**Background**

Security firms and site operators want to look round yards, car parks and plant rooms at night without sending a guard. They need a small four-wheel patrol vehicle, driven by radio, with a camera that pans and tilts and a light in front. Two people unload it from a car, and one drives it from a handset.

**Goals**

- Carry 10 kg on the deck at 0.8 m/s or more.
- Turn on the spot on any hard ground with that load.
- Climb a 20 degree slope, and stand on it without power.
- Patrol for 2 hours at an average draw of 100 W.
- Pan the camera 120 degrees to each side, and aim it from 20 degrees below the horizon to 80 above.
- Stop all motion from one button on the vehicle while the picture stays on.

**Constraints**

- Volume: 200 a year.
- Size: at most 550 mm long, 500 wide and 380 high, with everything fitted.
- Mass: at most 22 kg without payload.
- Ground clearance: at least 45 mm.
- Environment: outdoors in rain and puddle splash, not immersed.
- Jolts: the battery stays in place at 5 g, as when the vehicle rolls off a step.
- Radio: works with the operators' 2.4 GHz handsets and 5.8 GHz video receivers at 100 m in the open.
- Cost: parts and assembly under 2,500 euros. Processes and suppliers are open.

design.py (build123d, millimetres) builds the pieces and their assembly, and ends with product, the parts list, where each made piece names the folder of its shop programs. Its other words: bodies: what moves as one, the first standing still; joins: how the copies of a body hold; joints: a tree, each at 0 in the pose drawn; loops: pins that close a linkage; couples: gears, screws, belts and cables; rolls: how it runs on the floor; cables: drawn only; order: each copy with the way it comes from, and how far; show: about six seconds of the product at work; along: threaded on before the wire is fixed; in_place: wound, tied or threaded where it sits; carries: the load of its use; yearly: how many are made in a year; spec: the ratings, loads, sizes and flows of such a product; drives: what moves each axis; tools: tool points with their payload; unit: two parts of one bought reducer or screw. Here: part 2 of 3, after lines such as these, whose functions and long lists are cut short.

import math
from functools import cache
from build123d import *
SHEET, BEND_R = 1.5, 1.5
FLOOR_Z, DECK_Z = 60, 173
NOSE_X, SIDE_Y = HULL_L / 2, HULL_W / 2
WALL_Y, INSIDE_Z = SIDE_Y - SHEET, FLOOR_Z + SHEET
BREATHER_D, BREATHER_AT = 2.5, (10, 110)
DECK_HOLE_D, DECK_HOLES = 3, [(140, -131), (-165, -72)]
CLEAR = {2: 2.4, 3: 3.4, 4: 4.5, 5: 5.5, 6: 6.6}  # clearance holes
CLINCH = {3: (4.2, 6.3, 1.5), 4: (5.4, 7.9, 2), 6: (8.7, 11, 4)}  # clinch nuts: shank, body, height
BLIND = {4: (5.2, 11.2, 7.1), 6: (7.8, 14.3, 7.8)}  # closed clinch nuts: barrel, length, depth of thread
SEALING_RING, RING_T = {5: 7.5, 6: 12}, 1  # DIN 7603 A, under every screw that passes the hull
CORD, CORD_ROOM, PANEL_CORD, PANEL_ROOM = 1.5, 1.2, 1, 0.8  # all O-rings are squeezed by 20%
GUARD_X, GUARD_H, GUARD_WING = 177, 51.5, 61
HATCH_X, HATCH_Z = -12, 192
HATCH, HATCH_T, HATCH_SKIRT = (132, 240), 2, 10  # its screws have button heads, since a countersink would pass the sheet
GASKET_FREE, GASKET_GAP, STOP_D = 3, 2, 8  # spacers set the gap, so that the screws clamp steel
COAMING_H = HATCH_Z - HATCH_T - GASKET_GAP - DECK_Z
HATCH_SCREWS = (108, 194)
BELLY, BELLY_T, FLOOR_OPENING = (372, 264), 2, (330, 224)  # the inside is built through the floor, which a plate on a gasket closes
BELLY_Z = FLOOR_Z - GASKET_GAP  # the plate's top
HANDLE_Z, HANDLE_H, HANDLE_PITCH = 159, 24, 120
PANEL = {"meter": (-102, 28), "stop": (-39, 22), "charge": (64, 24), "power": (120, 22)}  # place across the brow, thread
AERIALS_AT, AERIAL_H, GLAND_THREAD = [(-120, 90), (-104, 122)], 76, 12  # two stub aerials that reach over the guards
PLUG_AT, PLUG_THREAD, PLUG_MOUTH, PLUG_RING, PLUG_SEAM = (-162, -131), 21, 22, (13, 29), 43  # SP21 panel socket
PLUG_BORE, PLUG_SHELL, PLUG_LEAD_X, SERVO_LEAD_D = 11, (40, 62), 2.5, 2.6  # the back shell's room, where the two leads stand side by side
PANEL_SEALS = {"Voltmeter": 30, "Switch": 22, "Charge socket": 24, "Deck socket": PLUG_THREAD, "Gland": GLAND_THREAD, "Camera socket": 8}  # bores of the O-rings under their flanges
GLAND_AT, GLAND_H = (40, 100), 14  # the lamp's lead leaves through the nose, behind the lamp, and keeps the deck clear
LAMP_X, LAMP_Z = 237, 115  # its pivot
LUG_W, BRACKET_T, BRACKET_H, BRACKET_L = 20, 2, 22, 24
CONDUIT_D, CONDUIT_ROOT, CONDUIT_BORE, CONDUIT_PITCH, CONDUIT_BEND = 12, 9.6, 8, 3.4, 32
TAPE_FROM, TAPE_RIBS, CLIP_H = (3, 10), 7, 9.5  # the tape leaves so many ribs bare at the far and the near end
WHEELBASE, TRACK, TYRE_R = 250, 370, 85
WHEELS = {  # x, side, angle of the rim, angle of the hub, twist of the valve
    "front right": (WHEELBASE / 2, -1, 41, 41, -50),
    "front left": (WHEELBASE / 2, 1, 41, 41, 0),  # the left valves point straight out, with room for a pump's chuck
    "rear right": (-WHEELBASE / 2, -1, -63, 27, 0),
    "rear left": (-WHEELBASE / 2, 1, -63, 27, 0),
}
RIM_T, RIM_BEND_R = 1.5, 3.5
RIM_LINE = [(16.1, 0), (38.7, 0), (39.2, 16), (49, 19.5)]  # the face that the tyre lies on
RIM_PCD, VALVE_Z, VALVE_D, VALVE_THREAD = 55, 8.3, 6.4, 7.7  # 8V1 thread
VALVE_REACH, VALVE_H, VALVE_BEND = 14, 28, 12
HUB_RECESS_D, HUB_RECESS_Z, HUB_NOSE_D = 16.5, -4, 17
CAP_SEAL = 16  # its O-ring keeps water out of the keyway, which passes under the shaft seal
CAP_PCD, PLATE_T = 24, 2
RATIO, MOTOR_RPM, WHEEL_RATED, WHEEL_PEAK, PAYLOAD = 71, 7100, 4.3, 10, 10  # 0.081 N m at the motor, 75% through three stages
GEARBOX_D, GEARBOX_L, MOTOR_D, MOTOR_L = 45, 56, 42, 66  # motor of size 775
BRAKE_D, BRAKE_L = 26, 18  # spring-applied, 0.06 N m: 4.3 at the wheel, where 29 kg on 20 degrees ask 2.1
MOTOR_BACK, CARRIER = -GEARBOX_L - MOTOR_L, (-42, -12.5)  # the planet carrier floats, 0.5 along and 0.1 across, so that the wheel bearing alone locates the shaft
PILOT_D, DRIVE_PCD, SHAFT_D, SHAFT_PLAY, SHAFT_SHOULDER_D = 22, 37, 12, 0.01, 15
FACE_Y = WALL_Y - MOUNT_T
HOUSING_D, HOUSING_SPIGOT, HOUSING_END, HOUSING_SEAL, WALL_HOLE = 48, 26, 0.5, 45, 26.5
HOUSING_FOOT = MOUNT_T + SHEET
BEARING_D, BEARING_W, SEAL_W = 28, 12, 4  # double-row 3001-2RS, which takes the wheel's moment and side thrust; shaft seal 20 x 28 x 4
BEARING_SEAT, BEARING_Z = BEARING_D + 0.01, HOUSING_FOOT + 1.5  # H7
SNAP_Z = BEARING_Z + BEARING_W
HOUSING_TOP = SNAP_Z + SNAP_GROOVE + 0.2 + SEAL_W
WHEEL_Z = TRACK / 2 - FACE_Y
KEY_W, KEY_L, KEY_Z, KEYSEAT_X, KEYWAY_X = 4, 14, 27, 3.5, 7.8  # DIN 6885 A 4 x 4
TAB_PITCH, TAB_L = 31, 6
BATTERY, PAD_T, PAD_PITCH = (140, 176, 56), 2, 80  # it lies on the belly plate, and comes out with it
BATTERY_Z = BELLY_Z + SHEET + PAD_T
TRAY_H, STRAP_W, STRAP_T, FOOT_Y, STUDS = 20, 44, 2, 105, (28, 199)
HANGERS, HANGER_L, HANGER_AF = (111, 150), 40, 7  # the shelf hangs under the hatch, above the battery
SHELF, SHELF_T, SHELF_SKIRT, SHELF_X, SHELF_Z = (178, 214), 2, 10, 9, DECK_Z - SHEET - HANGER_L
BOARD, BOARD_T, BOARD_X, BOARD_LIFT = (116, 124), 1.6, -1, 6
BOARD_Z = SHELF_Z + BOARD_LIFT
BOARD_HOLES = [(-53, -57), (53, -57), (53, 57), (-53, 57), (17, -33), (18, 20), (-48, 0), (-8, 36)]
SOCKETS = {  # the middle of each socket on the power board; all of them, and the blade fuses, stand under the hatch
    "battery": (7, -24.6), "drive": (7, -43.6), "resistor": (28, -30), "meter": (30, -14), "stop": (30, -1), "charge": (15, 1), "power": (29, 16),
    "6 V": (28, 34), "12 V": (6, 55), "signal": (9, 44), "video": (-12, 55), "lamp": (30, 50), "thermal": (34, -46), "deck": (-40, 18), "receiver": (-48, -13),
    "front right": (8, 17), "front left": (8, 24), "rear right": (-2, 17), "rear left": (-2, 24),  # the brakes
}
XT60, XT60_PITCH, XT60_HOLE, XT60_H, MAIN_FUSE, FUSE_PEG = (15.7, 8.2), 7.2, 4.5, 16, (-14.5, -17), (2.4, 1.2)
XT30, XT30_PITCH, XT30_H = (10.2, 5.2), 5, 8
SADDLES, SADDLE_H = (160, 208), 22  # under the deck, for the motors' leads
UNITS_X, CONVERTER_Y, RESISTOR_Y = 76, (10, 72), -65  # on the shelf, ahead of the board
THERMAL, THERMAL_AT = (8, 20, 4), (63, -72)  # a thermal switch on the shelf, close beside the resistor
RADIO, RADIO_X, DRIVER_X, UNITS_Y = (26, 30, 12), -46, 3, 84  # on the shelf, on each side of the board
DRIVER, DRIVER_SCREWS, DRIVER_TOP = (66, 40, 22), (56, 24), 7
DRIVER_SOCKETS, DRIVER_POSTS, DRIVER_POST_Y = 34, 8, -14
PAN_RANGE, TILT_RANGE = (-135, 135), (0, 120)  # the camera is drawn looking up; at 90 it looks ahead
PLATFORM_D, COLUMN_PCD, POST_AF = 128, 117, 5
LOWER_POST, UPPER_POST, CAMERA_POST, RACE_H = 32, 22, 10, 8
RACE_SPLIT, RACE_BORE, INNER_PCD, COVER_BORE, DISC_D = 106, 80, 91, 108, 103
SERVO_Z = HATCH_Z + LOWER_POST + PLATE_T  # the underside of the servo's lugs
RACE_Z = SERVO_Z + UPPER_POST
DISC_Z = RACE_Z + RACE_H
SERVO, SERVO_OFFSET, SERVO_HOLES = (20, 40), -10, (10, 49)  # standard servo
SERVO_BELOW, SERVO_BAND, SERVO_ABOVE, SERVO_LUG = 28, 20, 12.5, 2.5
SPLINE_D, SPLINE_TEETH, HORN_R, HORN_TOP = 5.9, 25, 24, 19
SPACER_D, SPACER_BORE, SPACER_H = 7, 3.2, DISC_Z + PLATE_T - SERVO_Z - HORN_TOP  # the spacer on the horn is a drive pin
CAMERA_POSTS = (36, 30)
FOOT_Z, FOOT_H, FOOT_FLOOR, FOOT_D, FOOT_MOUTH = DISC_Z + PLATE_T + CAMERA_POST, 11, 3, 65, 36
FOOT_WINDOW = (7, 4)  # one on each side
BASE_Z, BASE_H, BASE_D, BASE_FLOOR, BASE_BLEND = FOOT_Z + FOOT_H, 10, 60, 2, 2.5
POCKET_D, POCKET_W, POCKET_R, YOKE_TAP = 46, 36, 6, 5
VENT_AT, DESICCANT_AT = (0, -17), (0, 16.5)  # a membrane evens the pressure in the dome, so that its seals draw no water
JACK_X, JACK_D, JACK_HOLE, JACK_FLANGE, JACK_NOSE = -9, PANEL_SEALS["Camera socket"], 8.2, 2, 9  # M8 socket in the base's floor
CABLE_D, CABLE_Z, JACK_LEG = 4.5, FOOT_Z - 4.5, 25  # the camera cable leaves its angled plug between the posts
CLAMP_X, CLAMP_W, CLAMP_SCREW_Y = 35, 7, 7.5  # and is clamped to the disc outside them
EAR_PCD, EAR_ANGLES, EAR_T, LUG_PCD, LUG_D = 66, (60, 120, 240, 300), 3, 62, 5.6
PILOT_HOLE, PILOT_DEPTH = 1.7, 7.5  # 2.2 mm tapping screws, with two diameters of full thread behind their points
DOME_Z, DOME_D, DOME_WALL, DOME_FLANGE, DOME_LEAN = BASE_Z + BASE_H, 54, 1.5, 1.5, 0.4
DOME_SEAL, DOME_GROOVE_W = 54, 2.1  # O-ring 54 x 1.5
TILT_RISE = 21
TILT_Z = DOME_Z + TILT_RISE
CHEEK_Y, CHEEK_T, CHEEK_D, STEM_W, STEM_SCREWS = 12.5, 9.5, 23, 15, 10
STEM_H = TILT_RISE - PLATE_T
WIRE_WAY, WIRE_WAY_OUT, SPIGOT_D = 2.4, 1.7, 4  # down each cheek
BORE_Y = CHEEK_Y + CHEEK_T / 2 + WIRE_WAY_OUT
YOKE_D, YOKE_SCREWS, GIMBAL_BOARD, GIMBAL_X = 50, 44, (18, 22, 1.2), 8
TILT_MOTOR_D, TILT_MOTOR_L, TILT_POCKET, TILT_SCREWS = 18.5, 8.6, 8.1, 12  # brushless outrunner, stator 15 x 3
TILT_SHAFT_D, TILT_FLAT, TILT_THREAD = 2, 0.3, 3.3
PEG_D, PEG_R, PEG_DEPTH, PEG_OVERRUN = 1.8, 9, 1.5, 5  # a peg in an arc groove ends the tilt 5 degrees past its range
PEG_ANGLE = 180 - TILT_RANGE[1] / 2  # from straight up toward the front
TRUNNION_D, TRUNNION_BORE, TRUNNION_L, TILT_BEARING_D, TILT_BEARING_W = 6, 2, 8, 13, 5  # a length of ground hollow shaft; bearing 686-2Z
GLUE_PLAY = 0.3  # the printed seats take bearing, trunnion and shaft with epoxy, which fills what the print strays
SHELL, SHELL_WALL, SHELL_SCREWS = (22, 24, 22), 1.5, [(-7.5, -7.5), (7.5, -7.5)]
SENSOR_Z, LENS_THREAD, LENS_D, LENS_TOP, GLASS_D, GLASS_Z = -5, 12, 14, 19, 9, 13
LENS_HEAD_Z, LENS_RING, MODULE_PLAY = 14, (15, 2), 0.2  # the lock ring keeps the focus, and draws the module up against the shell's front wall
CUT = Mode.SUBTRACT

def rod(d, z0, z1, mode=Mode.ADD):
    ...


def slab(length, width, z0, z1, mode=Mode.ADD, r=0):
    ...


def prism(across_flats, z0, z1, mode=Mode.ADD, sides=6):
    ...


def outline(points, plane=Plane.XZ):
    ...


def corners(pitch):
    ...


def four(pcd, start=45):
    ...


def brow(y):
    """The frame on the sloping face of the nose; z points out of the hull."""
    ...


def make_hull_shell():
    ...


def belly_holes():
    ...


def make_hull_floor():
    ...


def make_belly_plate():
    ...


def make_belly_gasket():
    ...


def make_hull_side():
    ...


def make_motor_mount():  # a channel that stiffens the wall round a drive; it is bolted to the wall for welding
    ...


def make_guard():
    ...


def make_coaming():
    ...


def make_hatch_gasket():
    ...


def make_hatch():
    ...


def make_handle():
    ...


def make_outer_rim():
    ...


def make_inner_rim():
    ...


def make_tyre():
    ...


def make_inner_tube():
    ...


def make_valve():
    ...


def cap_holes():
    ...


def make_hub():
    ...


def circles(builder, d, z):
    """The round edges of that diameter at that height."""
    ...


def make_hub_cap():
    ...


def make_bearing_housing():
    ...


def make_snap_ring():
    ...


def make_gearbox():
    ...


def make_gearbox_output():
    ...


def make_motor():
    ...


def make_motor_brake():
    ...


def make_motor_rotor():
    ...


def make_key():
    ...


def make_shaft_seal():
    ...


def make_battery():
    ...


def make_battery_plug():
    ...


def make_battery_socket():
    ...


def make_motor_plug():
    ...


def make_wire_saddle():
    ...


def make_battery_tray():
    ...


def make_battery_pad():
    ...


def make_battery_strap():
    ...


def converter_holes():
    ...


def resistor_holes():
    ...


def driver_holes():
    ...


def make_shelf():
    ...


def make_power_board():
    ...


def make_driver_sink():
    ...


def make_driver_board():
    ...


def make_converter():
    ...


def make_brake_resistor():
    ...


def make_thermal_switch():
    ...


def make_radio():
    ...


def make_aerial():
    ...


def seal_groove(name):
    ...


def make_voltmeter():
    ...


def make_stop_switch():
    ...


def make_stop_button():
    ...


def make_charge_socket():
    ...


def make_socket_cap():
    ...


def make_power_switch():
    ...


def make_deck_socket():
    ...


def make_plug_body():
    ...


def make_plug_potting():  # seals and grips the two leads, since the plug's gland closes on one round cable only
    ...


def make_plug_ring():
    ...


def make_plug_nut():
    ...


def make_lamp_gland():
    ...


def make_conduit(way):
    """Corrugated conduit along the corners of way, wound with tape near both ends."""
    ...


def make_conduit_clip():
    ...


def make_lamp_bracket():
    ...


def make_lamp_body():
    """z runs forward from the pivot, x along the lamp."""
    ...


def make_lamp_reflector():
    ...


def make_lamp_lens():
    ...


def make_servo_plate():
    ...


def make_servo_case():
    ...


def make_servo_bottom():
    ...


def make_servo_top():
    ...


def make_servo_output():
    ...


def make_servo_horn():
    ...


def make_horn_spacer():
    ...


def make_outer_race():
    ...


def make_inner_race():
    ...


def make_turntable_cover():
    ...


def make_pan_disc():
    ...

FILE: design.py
def make_cable_clamp():
    height = CABLE_Z - DISC_Z - PLATE_T
    with BuildPart() as clamp:
        with Locations((0, CLAMP_SCREW_Y / 2)):
            slab(CLAMP_W, CLAMP_SCREW_Y + 7, 0, 2)
        slab(CLAMP_W, 7, 0, height)
        with Locations(Location((0, 0, height), (0, 90, 0))):
            rod(7, -CLAMP_W / 2, CLAMP_W / 2)
            rod(CABLE_D - 0.3, -CLAMP_W / 2, CLAMP_W / 2, CUT)  # it bites into the jacket
        with Locations((0, CLAMP_SCREW_Y)):
            rod(CLEAR[3], 0, 2, CUT)
    return clamp.part


# ================================================================ camera head
def ears():
    return Locations(*[Rot(0, 0, angle) * Pos(EAR_PCD / 2, 0) for angle in EAR_ANGLES])


def lugs():
    return PolarLocations(LUG_PCD / 2, 6, 30)


def make_camera_foot():
    with BuildPart() as foot:
        rod(FOOT_D, 0, FOOT_H)
        rod(FOOT_D - 8, FOOT_FLOOR, FOOT_H, CUT)
        rod(30, 0, FOOT_FLOOR, CUT)
        with Locations((FOOT_D / 2 + 8, 0)):
            slab(FOOT_D / 2, FOOT_MOUTH + 2, -1, FOOT_H, CUT)
            slab(FOOT_D, 18, 0, FOOT_H, CUT)  # the camera cable's way out
        slab(FOOT_WINDOW[0], FOOT_D, FOOT_H - FOOT_WINDOW[1], FOOT_H, CUT)
        with ears():
            rod(LUG_D + 1, 0, FOOT_H)
            rod(PILOT_HOLE, 0, FOOT_H, CUT)
        with corners(CAMERA_POSTS):
            rod(CLEAR[3], 0, FOOT_FLOOR, CUT)
    return foot.part


def base_outline(with_ears, outset=0):
    """The base's round with its ears (below) or its lugs (above), blended as the cutter leaves them."""
    with BuildSketch() as plan:
        Circle(BASE_D / 2 + outset)
        with ears() if with_ears else lugs():
            Circle(LUG_D / 2 + outset)
            if with_ears:
                Rectangle(LUG_D, LUG_D + 2 * outset, align=(Align.MAX, Align.CENTER))
        if outset < BASE_BLEND:
            fillet([v for v in plan.vertices() if abs(math.hypot(v.X, v.Y) - BASE_D / 2 - outset) < 1e-3 and abs(v.Y) > 1], BASE_BLEND - outset)
    return plan.sketch


def pocket_outline(inset=0):
    with BuildSketch() as plan:
        Circle(POCKET_D / 2 - inset)
        Rectangle(POCKET_W - 2 * inset, POCKET_D, mode=Mode.INTERSECT)
        if inset < POCKET_R:
            fillet(plan.vertices(), POCKET_R - inset)
    return plan.sketch


def make_camera_base():  # milled, since a print is too rough and porous to seal on
    with BuildPart() as base:
        extrude(base_outline(with_ears=True), EAR_T)
        extrude(Pos(0, 0, EAR_T) * base_outline(with_ears=False), BASE_H - EAR_T)
        extrude(Pos(0, 0, BASE_FLOOR) * pocket_outline(), BASE_H - BASE_FLOOR, mode=CUT)
        with BuildSketch(Plane.XZ):  # the O-ring's groove
            with Locations(((DOME_SEAL + CORD) / 2, BASE_H)):
                Rectangle(DOME_GROOVE_W, CORD_ROOM, align=(Align.CENTER, Align.MAX))
        revolve(axis=Axis.Z, mode=CUT)
        with lugs():
            rod(2, EAR_T, BASE_H, CUT)
        with GridLocations(YOKE_SCREWS, 0, 2, 1):
            rod(2, BASE_H - YOKE_TAP, BASE_H, CUT)
            rod(1.6, BASE_H - YOKE_TAP - 1, BASE_H, CUT)
        with Locations(*ears().locations, Pos(*VENT_AT)):
            rod(CLEAR[2], 0, EAR_T, CUT)
        with Locations((JACK_X, 0)):
            rod(JACK_HOLE, 0, BASE_FLOOR, CUT)
    return base.part


def make_camera_socket():  # z runs down from the base's underside
    with BuildPart() as jack:
        rod(12, 0, JACK_FLANGE)
        rod(JACK_D, -5, JACK_NOSE)
        rod(5, -6.5, -5)  # solder cups
        rod(5.5, JACK_FLANGE + 1, JACK_NOSE, CUT)
        seal_groove("Camera socket")
    return jack.part


def make_camera_plug():
    elbow = BASE_Z - CABLE_Z
    with BuildPart() as plug:
        rod(10, JACK_FLANGE + 1, JACK_NOSE + 1.5)  # coupling nut
        rod(JACK_D, JACK_FLANGE + 1, JACK_NOSE, CUT)
        rod(5.4, JACK_FLANGE + 1.5, JACK_NOSE)
        rod(9, JACK_NOSE + 1.5, elbow + 4.3)
        with Locations(Location((0, 0, elbow), (0, 90, 0))):
            rod(8, 0, JACK_LEG - 9)
            rod(6.5, JACK_LEG - 9, JACK_LEG)
    return plug.part


def dome_body(radius):
    """A half ball about the tilt axis on a wall that leans in, as draft."""
    with BuildPart() as body:
        with BuildSketch(Plane.XZ):
            with BuildLine():
                Polyline((0, TILT_RISE + radius), (0, 0), (radius + DOME_LEAN, 0), (radius, TILT_RISE))
                RadiusArc((radius, TILT_RISE), (0, TILT_RISE + radius), -radius)
            make_face()
        revolve(axis=Axis.Z)
    return body.part


def make_dome():
    with BuildPart() as dome:
        rod(BASE_D, 0, DOME_FLANGE)
        with lugs():
            rod(LUG_D, 0, DOME_FLANGE)
            rod(CLEAR[2], 0, DOME_FLANGE, CUT)
        add(dome_body(DOME_D / 2))
        add(dome_body(DOME_D / 2 - DOME_WALL), mode=CUT)
    return dome.part


def make_yoke_plate():
    with BuildPart() as plate:
        rod(YOKE_D, -PLATE_T, 0)
        with Locations(*GridLocations(YOKE_SCREWS, 0, 2, 1).locations, *corners((STEM_SCREWS, 2 * CHEEK_Y + CHEEK_T)).locations):
            rod(CLEAR[2], -PLATE_T, 0, CUT)
        with GridLocations(0, 2 * BORE_Y, 1, 2):
            rod(SPIGOT_D + 0.3, -PLATE_T, 0, CUT)
    return plate.part


def cheek_shape():
    """z runs outward along the tilt axis from the cheek's inner face, y up."""
    with BuildPart() as cheek:
        with BuildSketch() as side:
            Circle(CHEEK_D / 2)
            Rectangle(STEM_W, STEM_H, align=(Align.CENTER, Align.MAX))
            fillet(side.vertices().filter_by_position(Axis.Y, -CHEEK_D / 2, -1), 6)
        extrude(amount=CHEEK_T)
        fillet([e for e in cheek.edges().group_by(Axis.Z)[-1] if e.center().Y > 1 - STEM_H], 0.8)
        with Locations(Location((0, -STEM_H, CHEEK_T / 2), (-90, 0, 0))):
            with GridLocations(STEM_SCREWS, 0, 2, 1):
                rod(PILOT_HOLE, 0, PILOT_DEPTH, CUT)
            with Locations((0, -WIRE_WAY_OUT)):  # the spigot locates the cheek and keeps the wires off the plate
                rod(SPIGOT_D, -PLATE_T, 0)
                rod(WIRE_WAY, -PLATE_T, STEM_H, CUT)
    return cheek.part


def make_motor_cheek():
    with BuildPart() as cheek:
        add(cheek_shape())
        rod(TILT_MOTOR_D + 1, 0, TILT_POCKET, CUT)
        with GridLocations(TILT_SCREWS, 0, 2, 1):
            rod(CLEAR[2], 0, CHEEK_T, CUT)
    return cheek.part


def make_bearing_cheek():
    with BuildPart() as cheek:
        add(cheek_shape())
        rod(TILT_BEARING_D + GLUE_PLAY, 0, TILT_BEARING_W, CUT)
        rod(TILT_BEARING_D - 3, 0, CHEEK_T - 1.3, CUT)
        with BuildSketch():
            SlotArc(CenterArc((0, 0), PEG_R, 90 + PEG_ANGLE - PEG_OVERRUN, TILT_RANGE[1] + 2 * PEG_OVERRUN, mode=Mode.PRIVATE), PEG_D + 0.7)
        extrude(amount=PEG_DEPTH + 0.5, mode=CUT)
    return cheek.part


def tilt_shaft(z0, z1, play=0.0, mode=Mode.ADD):
    """The tilt motor's shaft with its flat."""
    with BuildSketch(Plane.XY.offset(z0)) as section:
        Circle(TILT_SHAFT_D / 2 + play)
        with Locations((TILT_SHAFT_D - TILT_FLAT + play, 0)):
            Rectangle(TILT_SHAFT_D, 2 * TILT_SHAFT_D, mode=CUT)
    add(Solid.extrude(section.sketch.face(), (0, 0, z1 - z0)), mode=mode)


def make_tilt_motor():
    with BuildPart() as motor:
        rod(TILT_MOTOR_D, TILT_POCKET - 1.5, TILT_POCKET)  # back plate with the Hall sensors
        rod(15, 1, TILT_POCKET - 1.5)  # wound stator
        rod(TILT_SHAFT_D + 0.06, 1, TILT_POCKET - 1, CUT)
        with GridLocations(TILT_SCREWS, 0, 2, 1):
            rod(2, TILT_POCKET - TILT_THREAD, TILT_POCKET, CUT)
    return motor.part


def make_tilt_output():
    face = TILT_POCKET - TILT_MOTOR_L
    with BuildPart() as output:
        rod(TILT_MOTOR_D, face, TILT_POCKET - 2)  # the bell with its magnets
        rod(15.5, 0.6, TILT_POCKET - 2, CUT)
        rod(TILT_SHAFT_D, face, TILT_POCKET - 1.5)
        tilt_shaft(face - 4, face)
    return output.part


def make_camera_shell():
    depth, width, height = SHELL
    with BuildPart() as shell:
        with Locations((-SHELL_WALL / 2, 0)):
            slab(depth - SHELL_WALL, width, -height / 2, height / 2)
        fillet(shell.edges().filter_by(Axis.Y).group_by(Axis.X)[0], 3)
        with Locations((SHELL_WALL / 2, 0)):
            slab(depth - SHELL_WALL, width - 2 * SHELL_WALL, SENSOR_Z, height / 2 - SHELL_WALL, CUT)
            slab(depth - SHELL_WALL, 9, -height / 2 + SHELL_WALL + 0.5, SENSOR_Z, CUT)
        rod(LENS_THREAD + 0.4, 0, height / 2, CUT)
        with Locations(Rot(-90, 0, 0)):
            rod(6, width / 2 - 4.5, width / 2)
            tilt_shaft(width / 2 - 4.5, width / 2, GLUE_PLAY / 2, CUT)
        with Locations(Rot(90, 0, 0)):
            rod(TRUNNION_D + 2, width / 2, CHEEK_Y)
            rod(TRUNNION_D + GLUE_PLAY, width / 2 - SHELL_WALL, CHEEK_Y, CUT)
            with PolarLocations(PEG_R, 1, 90 - PEG_ANGLE):
                rod(PEG_D, width / 2, CHEEK_Y + PEG_DEPTH)
        with Locations(Plane.YZ.offset(depth / 2 - SHELL_WALL).location), Locations(*SHELL_SCREWS):
            rod(PILOT_HOLE, -PILOT_DEPTH, 0, CUT)
    return shell.part


def make_camera_cover():
    with BuildPart() as cover:
        slab(SHELL[1], SHELL[2], 0, SHELL_WALL)
        chamfer(cover.edges().group_by(Axis.Z)[-1], 0.6)
        with Locations(*SHELL_SCREWS):
            rod(CLEAR[2], 0, SHELL_WALL, CUT)
    return cover.part


def make_camera_module():
    with BuildPart() as module:
        slab(SHELL[0] - 2 * SHELL_WALL, 20.6, SENSOR_Z, SENSOR_Z + 1.2)
        slab(14, 14, SENSOR_Z + 1.2, SHELL[2] / 2 - SHELL_WALL - MODULE_PLAY)
        rod(LENS_THREAD, SENSOR_Z + 1.2, SHELL[2] / 2, CUT)  # S-mount, M12 x 0.5
    return module.part


def make_image_sensor():
    with BuildPart() as sensor:
        slab(7, 7, 0, 1)
    return sensor.part


def make_camera_lens():
    with BuildPart() as lens:
        rod(LENS_THREAD, 2, LENS_HEAD_Z)
        rod(LENS_D, LENS_HEAD_Z, LENS_TOP)
        rod(GLASS_D - 2, 2, GLASS_Z, CUT)
        rod(GLASS_D, GLASS_Z, LENS_TOP, CUT)
        chamfer(circles(lens, GLASS_D, LENS_TOP), 1.5)
    return lens.part


def make_lens_glass():
    with BuildPart() as glass:
        with BuildSketch(Plane.XZ):
            with BuildLine():
                Polyline((0, LENS_TOP - 0.5), (0, GLASS_Z), (GLASS_D / 2, GLASS_Z), (GLASS_D / 2, LENS_TOP - 1.7))
                RadiusArc((GLASS_D / 2, LENS_TOP - 1.7), (0, LENS_TOP - 0.5), -GLASS_D)
            make_face()
        revolve(axis=Axis.Z)
    return glass.part


def make_gimbal_board():
    with BuildPart() as board:
        slab(GIMBAL_BOARD[0], GIMBAL_BOARD[1], 0, GIMBAL_BOARD[2], r=2)
        with GridLocations(0, 9, 1, 2):
            slab(7, 7, 0, GIMBAL_BOARD[2] + 1.2)
    return board.part


def make_desiccant():
    with BuildPart() as sachet:
        slab(20, 8, 0, 2, r=2)
    return sachet.part


# ================================================================ standard parts
HEADS = {  # across, high, key
    ("ISO4762", 5): (8.5, 5, 4), ("ISO4017", 5): (8, 3.5, 0), ("ISO4017", 6): (10, 4, 0),
    ("ISO7380", 3): (5.7, 1.65, 2), ("ISO7380", 4): (7.6, 2.2, 2.5), ("ISO7380", 5): (9.5, 2.75, 3), ("ISO7380", 6): (10.5, 3.3, 4),
    ("ISO7045", 2): (4, 1.6, 1.3), ("TAPPING", 2.2): (4.2, 1.8, 1.3),
}


@cache
def make_screw(standard, d, length):
    across, high, key = HEADS[standard, d]
    with BuildPart() as screw:
        if standard == "ISO4017":
            prism(across, 0, high)
        elif standard == "ISO4762":
            rod(across, 0, high)
        else:
            revolve(outline([(0, 0), (across / 2, 0), (across / 2, 0.2 * high), (0.42 * across, 0.55 * high), (0.27 * across, high), (0, high)]), Axis.Z)
        rod(d, -length, 0)
        if key:
            prism(key, 0.45 * high, high, CUT)
    return screw.part


@cache
def make_nut(d, across_flats, height):
    with BuildPart() as nut:
        prism(across_flats, 0, height)
        rod(d, 0, height, CUT)
    return nut.part


@cache
def make_ring(bore, outside, height):
    with BuildPart() as ring:
        rod(outside, 0, height)
        rod(bore, 0, height, CUT)
    return ring.part


@cache
def make_clinch_nut(d):
    shank, body, height = CLINCH[d]
    with BuildPart() as nut:
        rod(body, 0, height)
        rod(shank, -0.9, 0)
        rod(d, -0.9, height, CUT)
    return nut.part


@cache
def make_blind_nut(d):
    barrel, length, depth = BLIND[d]
    with BuildPart() as nut:
        add(make_clinch_nut(d))
        rod(barrel, CLINCH[d][2], length)
        rod(d, 0, depth, CUT)
    return nut.part


@cache
def make_stud(d, length):
    with BuildPart() as stud:
        rod(d, 0, length)
    return stud.part


def make_sealing_ring(d):
    return make_ring(d + 0.2, SEALING_RING[d], RING_T)


def make_post(length, stud=0, d=3, across_flats=POST_AF):
    """A hexagon standoff, tapped at both ends or with a stud below."""
    with BuildPart() as post:
        prism(across_flats, 0, length)
        rod(d, length - min(length, 3 * d), length, CUT)
        rod(d, -stud, 0) if stud else rod(d, 0, 3 * d, CUT)
    return post.part


@cache
def make_o_ring(bore, cord=CORD):
    with BuildPart() as ring:
        Torus((bore + cord) / 2, cord / 2)
    return ring.part


def make_panel_seal(name):
    return make_o_ring(PANEL_SEALS[name], PANEL_CORD)


def make_blanking_plug():  # closes a spare hole in the deck
    with BuildPart() as plug:
        rod(DECK_HOLE_D + 1.5, 0, 0.6)
        rod(DECK_HOLE_D, -SHEET, 0)
        with Locations((0, 0, -SHEET - 1)):
            Cone(1, DECK_HOLE_D / 2 + 0.4, 2)
    return plug.part


def make_vent_patch():
    with BuildPart() as patch:
        rod(10, 0, 0.3)
    return patch.part


# ================================================================ places
FLIP = Rot(180, 0, 0)
DRIVES = [Plane((x, side * FACE_Y, TYRE_R), (0, 0, 1), (0, side, 0)).location for x, side, *_ in WHEELS.values()]
AXLES = [Plane((x, side * TRACK / 2, TYRE_R), (1, 0, 0), (0, side, 0)).location for x, side, *_ in WHEELS.values()]
RIMS = [axle * Rot(0, 0, wheel[2]) for axle, wheel in zip(AXLES, WHEELS.values())]
HUBS = [axle * Rot(0, 0, wheel[3]) for axle, wheel in zip(AXLES, WHEELS.values())]
SHAFTS = [hub * Pos(0, 0, -WHEEL_Z) for hub in HUBS]
VALVES = [rim * Pos(RIM_LINE[2][0], 0, VALVE_Z) * Rot(-wheel[4], 0, 0) for rim, wheel in zip(RIMS, WHEELS.values())]
HANDLES = [Plane((0, side * SIDE_Y, HANDLE_Z), (1, 0, 0), (0, side, 0)).location for side in (-1, 1)]
AERIALS = [Pos(*place, DECK_Z) for place in AERIALS_AT]
CONTROLS = {name: brow(y) for name, (y, _) in PANEL.items()}
BEHIND = Pos(0, 0, -SHEET) * FLIP  # a nut on the back of a sheet
UNDER_HEAD = Pos(0, 0, RING_T)  # a screw on its sealing ring
BREATHERS = [Plane((BREATHER_AT[0], side * SIDE_Y, BREATHER_AT[1]), (1, 0, 0), (0, side, 0)).location for side in (-1, 1)]
BOARD_TOP = Pos(BOARD_X, 0, BOARD_Z + BOARD_T)
BATTERY_PLUG = BOARD_TOP * Pos(*SOCKETS["battery"]) * Rot(0, 0, 90)
ON_SHELF, UNDER_SHELF = Pos(0, 0, SHELF_Z), Pos(0, 0, SHELF_Z - SHELF_T)
DRIVERS = {side: Pos(DRIVER_X, side * UNITS_Y, SHELF_Z) * Rot(0, 0, 90 - 90 * side) for side in (-1, 1)}
MOTOR_PLUGS = [Pos(DRIVER_X + math.copysign(DRIVER_SOCKETS / 2, x), side * UNITS_Y, SHELF_Z + DRIVER_TOP + XT30_H) * Rot(0, 0, 90) for x, side, *_ in WHEELS.values()]
CONVERTERS = [Pos(UNITS_X, y, SHELF_Z) * Rot(0, 0, 90) for y in CONVERTER_Y]
BRAKE_RESISTOR = Pos(UNITS_X, RESISTOR_Y, SHELF_Z) * Rot(0, 0, 90)
JACK, CLAMP = Pos(HATCH_X + JACK_X, 0, BASE_Z) * FLIP, Pos(HATCH_X + CLAMP_X, 0, DISC_Z + PLATE_T)
UNDER_FLANGE = Pos(0, 0, PANEL_ROOM / 2)
PLUG, GLAND = Pos(*PLUG_AT, DECK_Z), Location((NOSE_X, *GLAND_AT), (0, 90, 0))
NOSE = Location((NOSE_X, 0, LAMP_Z), (0, 90, 0))
LAMP = Plane((LAMP_X, 0, LAMP_Z), (0, 1, 0), (1, 0, 0)).location
LAMP_PIVOTS = [Location((LAMP_X, side * (LUG_W / 2 + BRACKET_T), LAMP_Z), (-90 * side, 0, 0)) for side in (-1, 1)]
CHEEKS = [Plane((HATCH_X, side * CHEEK_Y, TILT_Z), (-side, 0, 0), (0, side, 0)).location for side in (-1, 1)]
COVER = Plane((HATCH_X + SHELL[0] / 2 - SHELL_WALL, 0, TILT_Z), (0, 1, 0), (1, 0, 0)).location

SERVO_CONDUIT = [(-50, 16, HATCH_Z + CLIP_H), (-64, -8, HATCH_Z + CLIP_H), (-70, -56, HATCH_Z + CONDUIT_D / 2), (-80, -80, HATCH_Z + CONDUIT_D / 2), (-141, -107, 201)]
CLIP = Plane(Vector(SERVO_CONDUIT[0]) - (0, 0, CLIP_H), Vector(SERVO_CONDUIT[1]) - SERVO_CONDUIT[0], (0, 0, 1)).location * Pos(5, 0)


def level(z):
    """A place on the pan axis."""
    return Pos(HATCH_X, 0, z)


def spread(place, pattern, turn=Location()):
    return [place * spot * turn for spot in pattern.locations]


if __name__ == "__main__":
    side, guard, mount, handle = make_hull_side(), make_guard(), make_motor_mount(), make_handle()
    tyre, tube, valve, outer_rim, inner_rim, hub, cap = make_tyre(), make_inner_tube(), make_valve(), make_outer_rim(), make_inner_rim(), make_hub(), make_hub_cap()
    gearbox, output, motor, rotor, key = make_gearbox(), make_gearbox_output(), make_motor(), make_motor_rotor(), make_key()
    brake, snap_ring, sink, driver, motor_plug = make_motor_brake(), make_snap_ring(), make_driver_sink(), make_driver_board(), make_motor_plug()
    housing, seal, clip, saddle, blank, patch = make_bearing_housing(), make_shaft_seal(), make_conduit_clip(), make_wire_saddle(), make_blanking_plug(), make_vent_patch()
    pad, converter, radio, aerial = make_battery_pad(), make_converter(), make_radio(), make_aerial()
    lower_post, upper_post, camera_post = make_post(LOWER_POST), make_post(UPPER_POST, 6), make_post(CAMERA_POST)
    hanger, stop = make_post(HANGER_L, d=4, across_flats=HANGER_AF), make_ring(4.3, STOP_D, GASKET_GAP)
    m2x6, m3x6, m3x16, m4x10 = make_screw("ISO7045", 2, 6), make_screw("ISO7380", 3, 6), make_screw("ISO7380", 3, 16), make_screw("ISO7380", 4, 10)
    tapping, m3_nut, m5_nut, gland_nut = make_screw("TAPPING", 2.2, 8), make_nut(3, 5.5, 4), make_nut(5, 8, 6.2), make_nut(GLAND_THREAD, 17, 3)
    pair = lambda pitch: GridLocations(pitch, 0, 2, 1)
    assembly = Compound(children=[
        Location() * make_hull_floor(),  # Hull floor-1
        Location() * make_hull_shell(),  # Hull shell-1
        *[Pos(0, s * (SIDE_Y - SHEET / 2), 0) * side for s in (-1, 1)],  # Hull side
        *[place * mount for place in DRIVES],  # Motor mount
        *[Rot(0, 0, turn) * Pos(GUARD_X, 0, DECK_Z) * guard for turn in (0, 180)],  # Guard
        level(DECK_Z + COAMING_H) * make_coaming(),  # Coaming-1
        *[place * make_blind_nut(4) for place in spread(level(DECK_Z + COAMING_H), corners(HATCH_SCREWS), BEHIND)],  # Hatch nut
        level(DECK_Z + COAMING_H) * make_hatch_gasket(),  # Hatch gasket-1
        *[place * stop for place in spread(level(DECK_Z + COAMING_H), corners(HATCH_SCREWS))],  # Hatch spacer
        level(HATCH_Z) * make_hatch(),  # Hatch-1
        *[place * m4x10 for place in spread(level(HATCH_Z), corners(HATCH_SCREWS))],  # Hatch screw
        *[place * make_blind_nut(4) for place in spread(Pos(0, 0, INSIDE_Z), belly_holes())],  # Belly nut
        Pos(0, 0, BELLY_Z) * make_belly_plate(),  # Belly plate-1
        Pos(0, 0, FLOOR_Z - GASKET_FREE) * make_belly_gasket(),  # Belly gasket-1
        *[place * stop for place in spread(Pos(0, 0, BELLY_Z), belly_holes())],  # Belly spacer
        *[place * m4x10 for place in spread(Pos(0, 0, BELLY_Z - BELLY_T), belly_holes(), FLIP)],  # Belly screw
        *[Pos(*place, DECK_Z) * blank for place in DECK_HOLES],  # Blanking plug
        *[place * BEHIND * patch for place in BREATHERS],  # Vent patch
        *[place * handle for place in HANDLES],  # Handle
        *[place * make_sealing_ring(6) for h in HANDLES for place in spread(h, pair(HANDLE_PITCH), BEHIND)],  # Handle screw ring
        *[place * UNDER_HEAD * make_screw("ISO7380", 6, 12) for h in HANDLES for place in spread(h, pair(HANDLE_PITCH), BEHIND)],  # Handle screw
        *[place * gearbox for place in DRIVES],  # Gearbox
        *[place * motor for place in DRIVES],  # Motor
        *[place * rotor for place in DRIVES],  # Motor rotor
        *[place * brake for place in DRIVES],  # Motor brake
        *[place * output for place in SHAFTS],  # Gearbox output
        *[place * Pos(0, 0, HOUSING_FOOT + CORD_ROOM / 2) * make_o_ring(HOUSING_SEAL) for place in DRIVES],  # Housing seal
        *[place * housing for place in DRIVES],  # Bearing housing
        *[place * Pos(0, 0, BEARING_Z) * make_ring(17.2, BEARING_D, BEARING_W) for place in DRIVES],  # Wheel bearing outer ring
        *[place * Pos(0, 0, BEARING_Z) * make_ring(SHAFT_D, 17.1, BEARING_W) for place in DRIVES],  # Wheel bearing inner ring
        *[place * Pos(0, 0, SNAP_Z) * snap_ring for place in DRIVES],  # Snap ring
        *[place * Pos(0, 0, HOUSING_TOP - SEAL_W) * seal for place in DRIVES],  # Shaft seal
        *[place * make_sealing_ring(5) for d in DRIVES for place in spread(d * Pos(0, 0, HOUSING_TOP), four(DRIVE_PCD))],  # Drive screw ring
        *[place * UNDER_HEAD * make_screw("ISO4762", 5, 30) for d in DRIVES for place in spread(d * Pos(0, 0, HOUSING_TOP), four(DRIVE_PCD))],  # Drive screw
        *[place * Pos(KEYSEAT_X, 0, KEY_Z) * key for place in SHAFTS],  # Key
        *[place * hub for place in HUBS],  # Hub
        *[place * FLIP * inner_rim for place in RIMS],  # Inner rim
        *[place * outer_rim for place in RIMS],  # Outer rim
        *[place * tyre for place in RIMS],  # Tyre
        *[place * tube for place in RIMS],  # Inner tube
        *[place * valve for place in VALVES],  # Valve
        *[place * make_screw("ISO4017", 6, 10) for r in RIMS for place in spread(r * Pos(0, 0, RIM_T), four(RIM_PCD))],  # Rim bolt
        *[place * Pos(0, 0, HUB_RECESS_Z) * make_ring(5.3, 15, 1.2) for place in HUBS],  # End washer
        *[place * Pos(0, 0, HUB_RECESS_Z + 1.2) * make_screw("ISO7380", 5, 12) for place in HUBS],  # End screw
        *[place * Pos(0, 0, RIM_T - CORD_ROOM / 2) * make_o_ring(CAP_SEAL) for place in HUBS],  # Cap seal
        *[place * Pos(0, 0, RIM_T) * cap for place in HUBS],  # Hub cap
        *[place * m3x6 for h in HUBS for place in spread(h * Pos(0, 0, RIM_T + PLATE_T), cap_holes())],  # Cap screw
        *[place * make_stud(5, 15) for place in spread(Pos(0, 0, BELLY_Z - BELLY_T), corners(STUDS))],  # Battery stud
        Pos(0, 0, BELLY_Z) * make_battery_tray(),  # Battery tray-1
        *[place * pad for place in (*spread(Pos(0, 0, BATTERY_Z - PAD_T), pair(PAD_PITCH)), Pos(0, 0, BATTERY_Z + BATTERY[2] + PAD_T - GASKET_FREE))],  # Battery pad
        Pos(0, 0, BATTERY_Z) * make_battery(),  # Battery-1
        Pos(0, 0, BELLY_Z + SHEET) * make_battery_strap(),  # Battery strap-1
        *[place * m5_nut for place in spread(Pos(0, 0, BELLY_Z + SHEET + STRAP_T), corners(STUDS))],  # Strap nut
        *[place * saddle for place in spread(Pos(0, 0, DECK_Z), corners(SADDLES), BEHIND)],  # Wire saddle
        *[place * make_stud(4, 10) for place in spread(level(DECK_Z), corners(HANGERS), FLIP)],  # Hanger stud
        *[place * hanger for place in spread(level(SHELF_Z), corners(HANGERS))],  # Hanger
        ON_SHELF * make_shelf(),  # Shelf-1
        *[place * m4x10 for place in spread(level(SHELF_Z - SHELF_T), corners(HANGERS), FLIP)],  # Shelf screw
        *[place * make_ring(3, 4.2, BOARD_LIFT + SHELF_T) for place in spread(UNDER_SHELF * Pos(BOARD_X, 0), Locations(*BOARD_HOLES))],  # Board standoff
        Pos(BOARD_X, 0, BOARD_Z) * make_power_board(),  # Power board-1
        *[place * m3x6 for place in spread(BOARD_TOP, Locations(*BOARD_HOLES))],  # Board screw
        BATTERY_PLUG * make_battery_plug(),  # Battery plug-1

        BATTERY_PLUG * Pos(0, 0, XT60_H) * make_battery_socket(),  # Battery socket-1
        *[place * make_clinch_nut(3) for place in spread(UNDER_SHELF, converter_holes(), FLIP)],  # Converter nut
        CONVERTERS[0] * converter,  # Servo converter-1
        CONVERTERS[1] * converter,  # Video converter-1
        *[place * m3x6 for place in spread(ON_SHELF * Pos(0, 0, 2), converter_holes())],  # Converter screw
        *[place * make_clinch_nut(3) for place in spread(UNDER_SHELF, resistor_holes(), FLIP)],  # Resistor nut
        BRAKE_RESISTOR * make_brake_resistor(),  # Brake resistor-1
        *[place * m3x6 for place in spread(ON_SHELF * Pos(0, 0, 2), resistor_holes())],  # Resistor screw
        ON_SHELF * Pos(*THERMAL_AT) * make_thermal_switch(),  # Thermal switch-1
        Pos(RADIO_X, -UNITS_Y, SHELF_Z) * radio,  # Receiver-1
        Pos(RADIO_X, UNITS_Y, SHELF_Z) * radio,  # Video transmitter-1
        *[place * sink for place in DRIVERS.values()],  # Motor driver heat sink
        *[place * driver for place in DRIVERS.values()],  # Motor driver
        *[place * make_screw("ISO7380", 3, 8) for place in spread(UNDER_SHELF, driver_holes(), FLIP)],  # Driver screw
        *[place * motor_plug for place in MOTOR_PLUGS],  # Motor plug
        *[place * aerial for place in AERIALS],  # Aerial
        *[place * BEHIND * gland_nut for place in (*AERIALS, GLAND)],  # Gland nut
        *[place * UNDER_FLANGE * make_panel_seal("Gland") for place in (*AERIALS, GLAND)],  # Gland seal
        *[CONTROLS[name] * UNDER_FLANGE * make_panel_seal("Switch") for name in ("stop", "power")],  # Switch seal
        CONTROLS["meter"] * UNDER_FLANGE * make_panel_seal("Voltmeter"),  # Voltmeter seal-1
        CONTROLS["charge"] * UNDER_FLANGE * make_panel_seal("Charge socket"),  # Charge socket seal-1
        PLUG * UNDER_FLANGE * make_panel_seal("Deck socket"),  # Deck socket seal-1
        CONTROLS["meter"] * make_voltmeter(),  # Voltmeter-1
        CONTROLS["meter"] * BEHIND * make_nut(PANEL["meter"][1], 34, 6),  # Voltmeter nut-1
        CONTROLS["stop"] * make_stop_switch(),  # Stop switch-1
        CONTROLS["stop"] * make_stop_button(),  # Stop button-1
        CONTROLS["power"] * make_power_switch(),  # Power switch-1
        CONTROLS["power"] * Pos(0, 0, 1) * make_ring(16, 21, 1),  # Power switch light ring-1
        *[CONTROLS[name] * BEHIND * make_nut(PANEL[name][1], 25, 3) for name in ("stop", "power")],  # Switch nut
        CONTROLS["charge"] * make_charge_socket(),  # Charge socket-1
        CONTROLS["charge"] * make_socket_cap(),  # Socket cap-1
        CONTROLS["charge"] * BEHIND * make_nut(PANEL["charge"][1], 29, 4),  # Charge socket nut-1
        PLUG * make_deck_socket(),  # Deck socket-1
        PLUG * BEHIND * make_nut(PLUG_THREAD, 25, 4),  # Deck socket nut-1
        PLUG * make_plug_body(),  # Plug body-1
        PLUG * make_plug_ring(),  # Plug ring-1
        PLUG * make_plug_nut(),  # Plug nut-1
        PLUG * make_plug_potting(),  # Plug potting-1
        GLAND * make_lamp_gland(),  # Lamp gland-1
        Location() * make_conduit(SERVO_CONDUIT),  # Servo conduit-1
        CLIP * clip,  # Conduit clip-1
        NOSE * BEHIND * make_blind_nut(6),  # Bracket nut-1
        Pos(NOSE_X, 0, LAMP_Z) * make_lamp_bracket(),  # Lamp bracket-1
        NOSE * Pos(0, 0, BRACKET_T) * make_screw("ISO4017", 6, 10),  # Bracket bolt-1
        LAMP * make_lamp_body(),  # Lamp body-1
        LAMP * make_lamp_reflector(),  # Lamp reflector-1
        LAMP * make_lamp_lens(),  # Lamp lens-1
        *[place * make_ring(5.3, 10, 1) for place in LAMP_PIVOTS],  # Lamp washer
        LAMP_PIVOTS[0] * Pos(0, 0, 1) * make_screw("ISO4017", 5, 35),  # Lamp bolt-1
        LAMP_PIVOTS[1] * Pos(0, 0, 1) * m5_nut,  # Lamp nut-1
        *[place * make_stud(3, 8) for place in spread(level(HATCH_Z - HATCH_T), four(COLUMN_PCD, 0))],  # Column stud
        *[place * lower_post for place in spread(level(HATCH_Z), four(COLUMN_PCD, 0))],  # Lower standoff
        level(SERVO_Z) * make_servo_plate(),  # Servo plate-1
        *[place * upper_post for place in spread(level(SERVO_Z), four(COLUMN_PCD, 0))],  # Upper standoff
        level(SERVO_Z) * make_servo_top(),  # Pan servo top-1
        level(SERVO_Z) * make_servo_case(),  # Pan servo case-1
        level(SERVO_Z) * make_servo_bottom(),  # Pan servo bottom-1
        level(SERVO_Z) * make_servo_output(),  # Pan servo output-1
        *[place * make_screw("ISO7380", 3, 10) for place in spread(level(SERVO_Z + SERVO_LUG) * Pos(0, SERVO_OFFSET), corners(SERVO_HOLES))],  # Servo screw
        *[place * m3_nut for place in spread(level(SERVO_Z - PLATE_T) * Pos(0, SERVO_OFFSET), corners(SERVO_HOLES), FLIP)],  # Servo nut
        level(SERVO_Z) * make_servo_horn(),  # Servo horn-1
        level(SERVO_Z + HORN_TOP) * m3x6,  # Horn screw-1
        level(SERVO_Z + HORN_TOP) * Pos(0, HORN_R) * make_horn_spacer(),  # Horn spacer-1
        level(SERVO_Z + HORN_TOP + SPACER_H) * Pos(0, HORN_R) * make_screw("ISO7380", 3, 20),  # Spacer screw-1
        level(RACE_Z) * make_outer_race(),  # Turntable outer ring-1
        level(RACE_Z) * make_inner_race(),  # Turntable inner ring-1
        level(DISC_Z) * make_turntable_cover(),  # Turntable cover-1
        *[place * m3x16 for place in spread(level(DISC_Z + PLATE_T), four(COLUMN_PCD, 0))],  # Turntable screw
        level(DISC_Z) * make_pan_disc(),  # Pan disc-1
        *[place * m3x16 for place in spread(level(DISC_Z + PLATE_T), four(INNER_PCD, 0))],  # Disc screw
        *[place * m3_nut for place in spread(level(RACE_Z), four(INNER_PCD, 0), FLIP)],  # Disc nut
        CLAMP * Pos(0, CLAMP_SCREW_Y, -PLATE_T) * FLIP * make_clinch_nut(3),  # Clamp nut-1
        CLAMP * make_cable_clamp(),  # Cable clamp-1
        CLAMP * Pos(0, CLAMP_SCREW_Y, 2) * m3x6,  # Clamp screw-1
        *[place * camera_post for place in spread(level(DISC_Z + PLATE_T), corners(CAMERA_POSTS))],  # Camera standoff
        *[place * m3x6 for place in spread(level(DISC_Z), corners(CAMERA_POSTS), FLIP)],  # Standoff screw
        level(FOOT_Z) * make_camera_foot(),  # Camera foot-1
        *[place * make_screw("ISO7380", 3, 8) for place in spread(level(FOOT_Z + FOOT_FLOOR), corners(CAMERA_POSTS))],  # Foot screw
        level(BASE_Z) * make_camera_base(),  # Camera base-1
        *[place * make_screw("TAPPING", 2.2, 9.5) for place in spread(level(BASE_Z + EAR_T), ears())],  # Base screw
        JACK * UNDER_FLANGE * make_panel_seal("Camera socket"),  # Camera socket seal-1
        JACK * make_camera_socket(),  # Camera socket-1
        JACK * Pos(0, 0, -BASE_FLOOR) * FLIP * make_nut(JACK_D, 10, 2),  # Camera socket nut-1
        JACK * make_camera_plug(),  # Camera plug-1
        level(BASE_Z + BASE_FLOOR) * Pos(*VENT_AT) * patch,  # Dome vent-1
        level(BASE_Z + BASE_FLOOR) * Pos(GIMBAL_X, 0) * make_gimbal_board(),  # Gimbal board-1
        level(BASE_Z + BASE_FLOOR) * Pos(*DESICCANT_AT) * make_desiccant(),  # Desiccant-1
        level(DOME_Z + PLATE_T) * make_yoke_plate(),  # Yoke plate-1
        *[place * m2x6 for place in spread(level(DOME_Z + PLATE_T), pair(YOKE_SCREWS))],  # Yoke screw
        CHEEKS[0] * make_bearing_cheek(),  # Bearing cheek-1
        CHEEKS[1] * make_motor_cheek(),  # Motor cheek-1
        *[place * tapping for place in spread(level(DOME_Z), corners((STEM_SCREWS, 2 * CHEEK_Y + CHEEK_T)), FLIP)],  # Cheek screw
        CHEEKS[0] * make_ring(8.3, TILT_BEARING_D, TILT_BEARING_W),  # Tilt bearing outer ring-1
        CHEEKS[0] * make_ring(TRUNNION_D, 8.2, TILT_BEARING_W),  # Tilt bearing inner ring-1
        CHEEKS[0] * Pos(0, 0, TILT_BEARING_W - TRUNNION_L) * make_ring(TRUNNION_BORE, TRUNNION_D - 0.02, TRUNNION_L),  # Trunnion-1
        CHEEKS[1] * make_tilt_motor(),  # Tilt motor-1
        CHEEKS[1] * Rot(0, 0, 180) * make_tilt_output(),  # Tilt motor output-1
        *[place * make_screw("ISO7045", 2, 4) for place in spread(CHEEKS[1] * Pos(0, 0, CHEEK_T), pair(TILT_SCREWS))],  # Tilt motor screw
        level(TILT_Z) * make_camera_shell(),  # Camera shell-1
        level(TILT_Z + MODULE_PLAY) * make_camera_module(),  # Camera module-1
        level(TILT_Z + MODULE_PLAY + SENSOR_Z + 1.2) * make_image_sensor(),  # Image sensor-1
        level(TILT_Z) * make_camera_lens(),  # Camera lens-1
        level(TILT_Z) * make_lens_glass(),  # Lens glass-1
        level(TILT_Z + SHELL[2] / 2) * make_ring(LENS_THREAD, *LENS_RING),  # Lens lock ring-1
        COVER * make_camera_cover(),  # Camera cover-1
        *[COVER * Pos(u, v, SHELL_WALL) * tapping for u, v in SHELL_SCREWS],  # Cover screw
        level(DOME_Z - CORD_ROOM / 2) * make_o_ring(DOME_SEAL),  # Dome seal-1
        level(DOME_Z) * make_dome(),  # Dome-1
        *[place * m2x6 for place in spread(level(DOME_Z + DOME_FLANGE), lugs())],  # Dome screw
    ])


# ================================================================ product
def made(folder, material, finish, *threads):
    return {"folder": folder, "material": material, "finish": finish, **({"threads": list(threads)} if threads else {})}


def unit(name, finish, material, grams, *threads, **more):
    return {"bought": name, "finish": finish, "material": material, "grams": grams, **({"threads": list(threads)} if threads else {}), **more}


def standard(name, finish="stainless steel"):
    return {"bought": name, "finish": finish}


def thread(d, pitch, z0, z1, male=False, at=(0, 0)):
    return {"male": male, "d": d, "pitch": pitch, "from": [*at, z0], "to": [*at, z1]}


def tapped(pattern, d, pitch, z0, z1):
    return [thread(d, pitch, z0, z1, at=(spot.position.X, spot.position.Y)) for spot in pattern.locations]


def copies(name, count, first=1):
    return [f"{name}-{k}" for k in range(first, first + count)]


def one(*names):
    return [f"{name}-1" for name in names]


def put(names, way=(0, 0, 1), travel=40):
    return {"put": [names] if isinstance(names, str) else names, "from": list(way), "travel": travel}


def lead_in(names, *moves):
    return {"put": [names] if isinstance(names, str) else names, "path": [list(move) for move in moves]}


def xyz(place, x=0, y=0, z=0):
    return list((place * Pos(x, y, z)).position)


def heading(place, x=0, y=0, z=0):
    return [b - a for a, b in zip(xyz(place), xyz(place, x, y, z))]


def outward(place, length=1):
    return heading(place, z=length)


def through_floor(names, place, back):
    """Comes up through the floor's opening, across the hull and onto the back of what stands at place."""
    x, y, z = xyz(place, z=-back)
    return lead_in(names, outward(place, -back), (-x, -y, 135 - z), (0, 0, -100))


def lead(d, finish, *way, body="hull"):
    """A cable along the corners of way, each rounded to 3.5 diameters."""
    points, through = [Vector(*p) for p in way], []
    ways = [(b - a).normalized() for a, b in zip(points, points[1:])]
    for corner, before, after in zip(points[1:], ways, ways[1:]):
        setback = 3.5 * d * math.tan(math.radians(before.get_angle(after) / 2))
        through += [(corner - before * setback, before), (corner + after * setback, after)]
    return {"d": d, "finish": finish, "through": [[body, list(p), list(v)] for p, v in [(points[0], ways[0]), *through, (points[-1], ways[-1])]]}


def inside_conduit(way):
    """Points and headings at the ends of the conduit's straights."""
    return lead(CONDUIT_BEND / 3.5, "", *way)["through"]


def socket(name, z=BOARD_Z + BOARD_T, dy=0):
    return (BOARD_X + SOCKETS[name][0], SOCKETS[name][1] + dy, z)


WHITE, ORANGE, BLACK, BLUE = "#f2f2ee powder paint", "#e8501e powder paint", "black plastic", "#1673d6 plastic"
BLACK_ALUMINIUM, RED_WIRE, BLACK_WIRE = "#1c1e22 anodised", "#d8321e plastic", "black rubber"
DC01, AL_SHEET, AL_BAR = "steel DC01", "aluminium 5052-H32", "aluminium 6061-T6"
GEARMOTOR = f"planetary gearbox {RATIO}:1 with brushed motor 24 V 60 W {MOTOR_RPM} rpm and spring-applied brake 24 V 3 W 0.06 N m, keyed shaft 12"
TYRE, PAN_SERVO = "pneumatic tyre 6 x 2 with inner tube and bent valve TR87", "waterproof standard servo IP67, 6 V 2 N m, metal gears, 270 degrees"
TURNTABLE, TILT_MOTOR = "turntable ball bearing 128 x 80 x 8, anodised aluminium rings, stainless balls", "brushless gimbal motor 1503, 6 V 1 W, with Hall sensors"
WORK_LAMP, STOP = "LED work lamp 9-36 V 18 W IP67", "emergency stop switch 22 mm, latching, 1 NC 5 A"
POWER, MOTOR_DRIVER = "latching power switch 22 mm 24 V 5 A with light ring", "motor driver 2 x 10 A, 10-40 V, with a current limit for each channel, a regeneration limit set to 33 V, enable and fault lines, and heat sink"
CABLE_PLUG, CHARGE = "SP21 cable plug, 7 poles, IP68", "charge socket 24 mm, 2 poles 5 A, with screw cap"
CAMERA, LENS = "camera module 19 x 21, 12 V 1 W, with M12 lens holder", "M12 lens 2.8 mm"
WHEEL_BEARING = "double-row angular contact ball bearing 3001-2RS, 12 x 28 x 12"
UP, DOWN, FORWARD = (0, 0, 1), (0, 0, -1), (1, 0, 0)


def drive_steps(k, name):
    """The gearmotor comes up through the floor, slants past its twin with its shaft through the wall, and swings into line."""
    x, side, *_ = WHEELS[name]
    out, end = (0, side, 0), math.copysign(1, x)
    swing = {"at": [x - end * GEARBOX_D / 2, side * FACE_Y, TYRE_R], "axis": UP, "angle": -16 * end * side}
    return [
        {**lead_in([f"{part}-{k}" for part in ("Gearbox", "Motor", "Motor brake", "Motor rotor", "Gearbox output")], Vector(0, -75 * side).rotate(Axis.Z, swing["angle"]), (0, 0, -60)), "turn": swing},
        {"group": f"{name} housing", "steps": [
            put(f"Bearing housing-{k}"), put([f"Wheel bearing outer ring-{k}", f"Wheel bearing inner ring-{k}"], out), put(f"Snap ring-{k}", out), put(f"Shaft seal-{k}", out),
            put(f"Housing seal-{k}", (0, -side, 0))]},
        put(f"@{name} housing", out, 50),
        lead_in(f"Key-{k}", heading(SHAFTS[k - 1], x=3), heading(SHAFTS[k - 1], z=25)),
        put(copies("Drive screw ring", 4, 4 * k - 3), out, 50), put(copies("Drive screw", 4, 4 * k - 3), out, 50),
    ]


def wheel_steps(k, name):
    out, inward, valve = (0, WHEELS[name][1], 0), (0, -WHEELS[name][1], 0), VALVES[k - 1]
    swing = {"at": xyz(valve, z=VALVE_REACH), "axis": heading(valve, y=1), "angle": -90}
    return [
        {"group": f"{name} wheel", "steps": [
            put(f"Outer rim-{k}"), put(f"Rim bolt-{4 * k}", out),  # a slanted valve will stand over this bolt, which is run in with an open spanner
            # the valve goes through the rim tip first, from the tyre's side, and the limp tube that it hangs on follows it
            {**lead_in(f"Valve-{k}", heading(valve, x=25)), "turn": swing}, {"put": [f"Inner tube-{k}"], "in_place": "threaded"},
            put(f"Tyre-{k}", inward, 70), put(f"Inner rim-{k}", inward), put(f"Hub-{k}", inward), put(copies("Rim bolt", 3, 4 * k - 3), out)]},
        put(f"@{name} wheel", out, 70), put(f"End washer-{k}", out), put(f"End screw-{k}", out), put(f"Cap seal-{k}", out), put(f"Hub cap-{k}", out), put(copies("Cap screw", 2, 2 * k - 1), out),
    ]


def turning_with_wheel(k):
    singles = ("Gearbox output", "Wheel bearing inner ring", "Key", "Hub", "Inner rim", "Outer rim", "Tyre", "Inner tube", "Valve", "End washer", "End screw", "Cap seal", "Hub cap")
    return [*[f"{name}-{k}" for name in singles], *copies("Rim bolt", 4, 4 * k - 3), *copies("Cap screw", 2, 2 * k - 1)]


def motor_leads(k, name):
    """From one motor's plug through its saddle to its tabs, where the cores are soldered before the motor goes in, red to the rearward tab."""
    x, side, *_ = WHEELS[name]
    end, tab_y = math.copysign(1, x), side * (FACE_Y + MOTOR_BACK - TAB_L / 2)
    leads = []
    for n, finish in enumerate((RED_WIRE, BLACK_WIRE)):
        start = xyz(MOTOR_PLUGS[k - 1], side * (n - 0.5) * XT30_PITCH, 0, 8)
        lane, tab_x = side * (SADDLES[1] / 2 + (n - 0.5) * XT30_PITCH), x + (n - 0.5) * TAB_PITCH
        leads.append(lead(2.6, finish, start, (*start[:2], 166), (start[0] + 20 * end, lane, 166), (end * (SADDLES[0] / 2 + 12), lane, 166),
                          (tab_x, 55 * side, 118), (tab_x, tab_y, 118), (tab_x, tab_y, TYRE_R + 2.5)))
    return leads


def brake_lead(name):
    x, side, *_ = WHEELS[name]
    y = side * (FACE_Y + MOTOR_BACK - BRAKE_L / 2)
    return lead(2, BLACK_WIRE, socket(name), socket(name, 169), (x, y, 169), (x, y, TYRE_R + BRAKE_D / 2))


def battery_lead(finish, s):
    """One pole: from the pack's back round the shelf to the plug on the power board."""
    back, pole = -BATTERY[0] / 2, xyz(BATTERY_PLUG, s * XT60_PITCH / 2, 0, XT60_H + 8)
    return lead(3.5, finish, (back, pole[1], 100), (back - 18, pole[1], 100), (back - 18, pole[1], 158), (pole[0], pole[1], 180), pole)


def driver_lead(finish, s, side):
    """One pole: from the drive plug to the driver of one side. The drivers are alike, and plus is the post at -x in each one's own frame."""
    z, post = 177 + 3 * s, xyz(DRIVERS[side], s * DRIVER_POSTS / 2, DRIVER_POST_Y, DRIVER_TOP + 3)
    pole = socket("drive", z, s * XT60_PITCH / 2)
    return lead(2.6, finish, socket("drive", dy=s * XT60_PITCH / 2), pole, *([(22, -34, z), (22, 50, z)] if side > 0 else []), (*post[:2], z), post)


def board_lead(name, z, *way, d=3):
    """From a socket of the power board up to the height z, over the places of way, and down onto the last."""
    return lead(d, BLACK_WIRE, socket(name), socket(name, z), *[(*place[:2], z) for place in way], way[-1])


def panel_lead(name, depth, z, lane):
    """From the power board along the deck to the back of a panel part."""
    end, behind = xyz(CONTROLS[name], z=-depth), xyz(CONTROLS[name], z=-depth - 14)
    return lead(3, BLACK_WIRE, socket(name), socket(name, z), (100, lane, z), (behind[0] - 14, behind[1], behind[2]), behind, end)


def aerial_lead(k, side):
    x, y, z = RADIO_X - RADIO[0] / 2, side * UNITS_Y, SHELF_Z + RADIO[2] / 2
    return lead(2, BLACK_WIRE, (x, y, z), (x - 34, y, z), *([(x - 34, 40, z)] if side < 0 else []), (*AERIALS_AT[k], z), xyz(AERIALS[k], z=-10))


def cord(d, place, *way):
    """A cord that stands in a smooth curve through way, given in the frame place."""
    points = [Vector(xyz(place, *p)) for p in way]
    ways = [(b - a).normalized() for a, b in zip(points, points[1:])]
    headings = [ways[0], *[(a + b).normalized() for a, b in zip(ways, ways[1:])], ways[-1]]
    return {"d": d, "finish": BLACK_WIRE, "through": [["hull", list(p), list(v)] for p, v in zip(points, headings)]}


PLUG_X, PLUG_Y = PLUG_AT
# The loop round the platform lies loose from the clamp to the deck plug, 530 long where full pan takes about 460; it is drawn fast to the hull
CAMERA_CABLE = [
    ["pan", xyz(JACK, JACK_LEG, 0, BASE_Z - CABLE_Z), FORWARD], ["pan", [HATCH_X + CLAMP_X + CLAMP_W / 2, 0, CABLE_Z], FORWARD],
    *[["hull", p, v] for p, v in [
        ((56, 1, 262), (1, 0.1, -0.2)), ((85, 11, 224), (0, 0.1, -1)), ((45, 16, 198.5), (-1, -0.1, -0.05)), ((28, -4, 204), (-0.1, -1, 0.45)), ((28, -28, 212), (0, -1, 0)),
        ((17, -62, 196), (-0.4, -1, -0.2)), ((-12, -85, 194.5), (-1, -0.15, 0)), ((-42, -86, 198), (-1, -0.1, 0.3)), ((-62, -94, 203), (-1, -0.55, -0.1)),
        ((-85, -106, 195), (-1, -0.35, -0.5)), ((-112, -113, 186), (-1, -0.3, 0)), ((-136, -122, 197), (-0.8, -0.25, 0.55)), ((-145, -125, 219), (0.1, 0, 1)),
        ((-137, -125, 244.5), UP), ((-151, -127.5, 259), (-1, -0.25, 0)), ((PLUG_X - PLUG_LEAD_X, PLUG_Y, 244.5), DOWN), ((PLUG_X - PLUG_LEAD_X, PLUG_Y, DECK_Z + PLUG_SHELL[0]), DOWN)]],
]
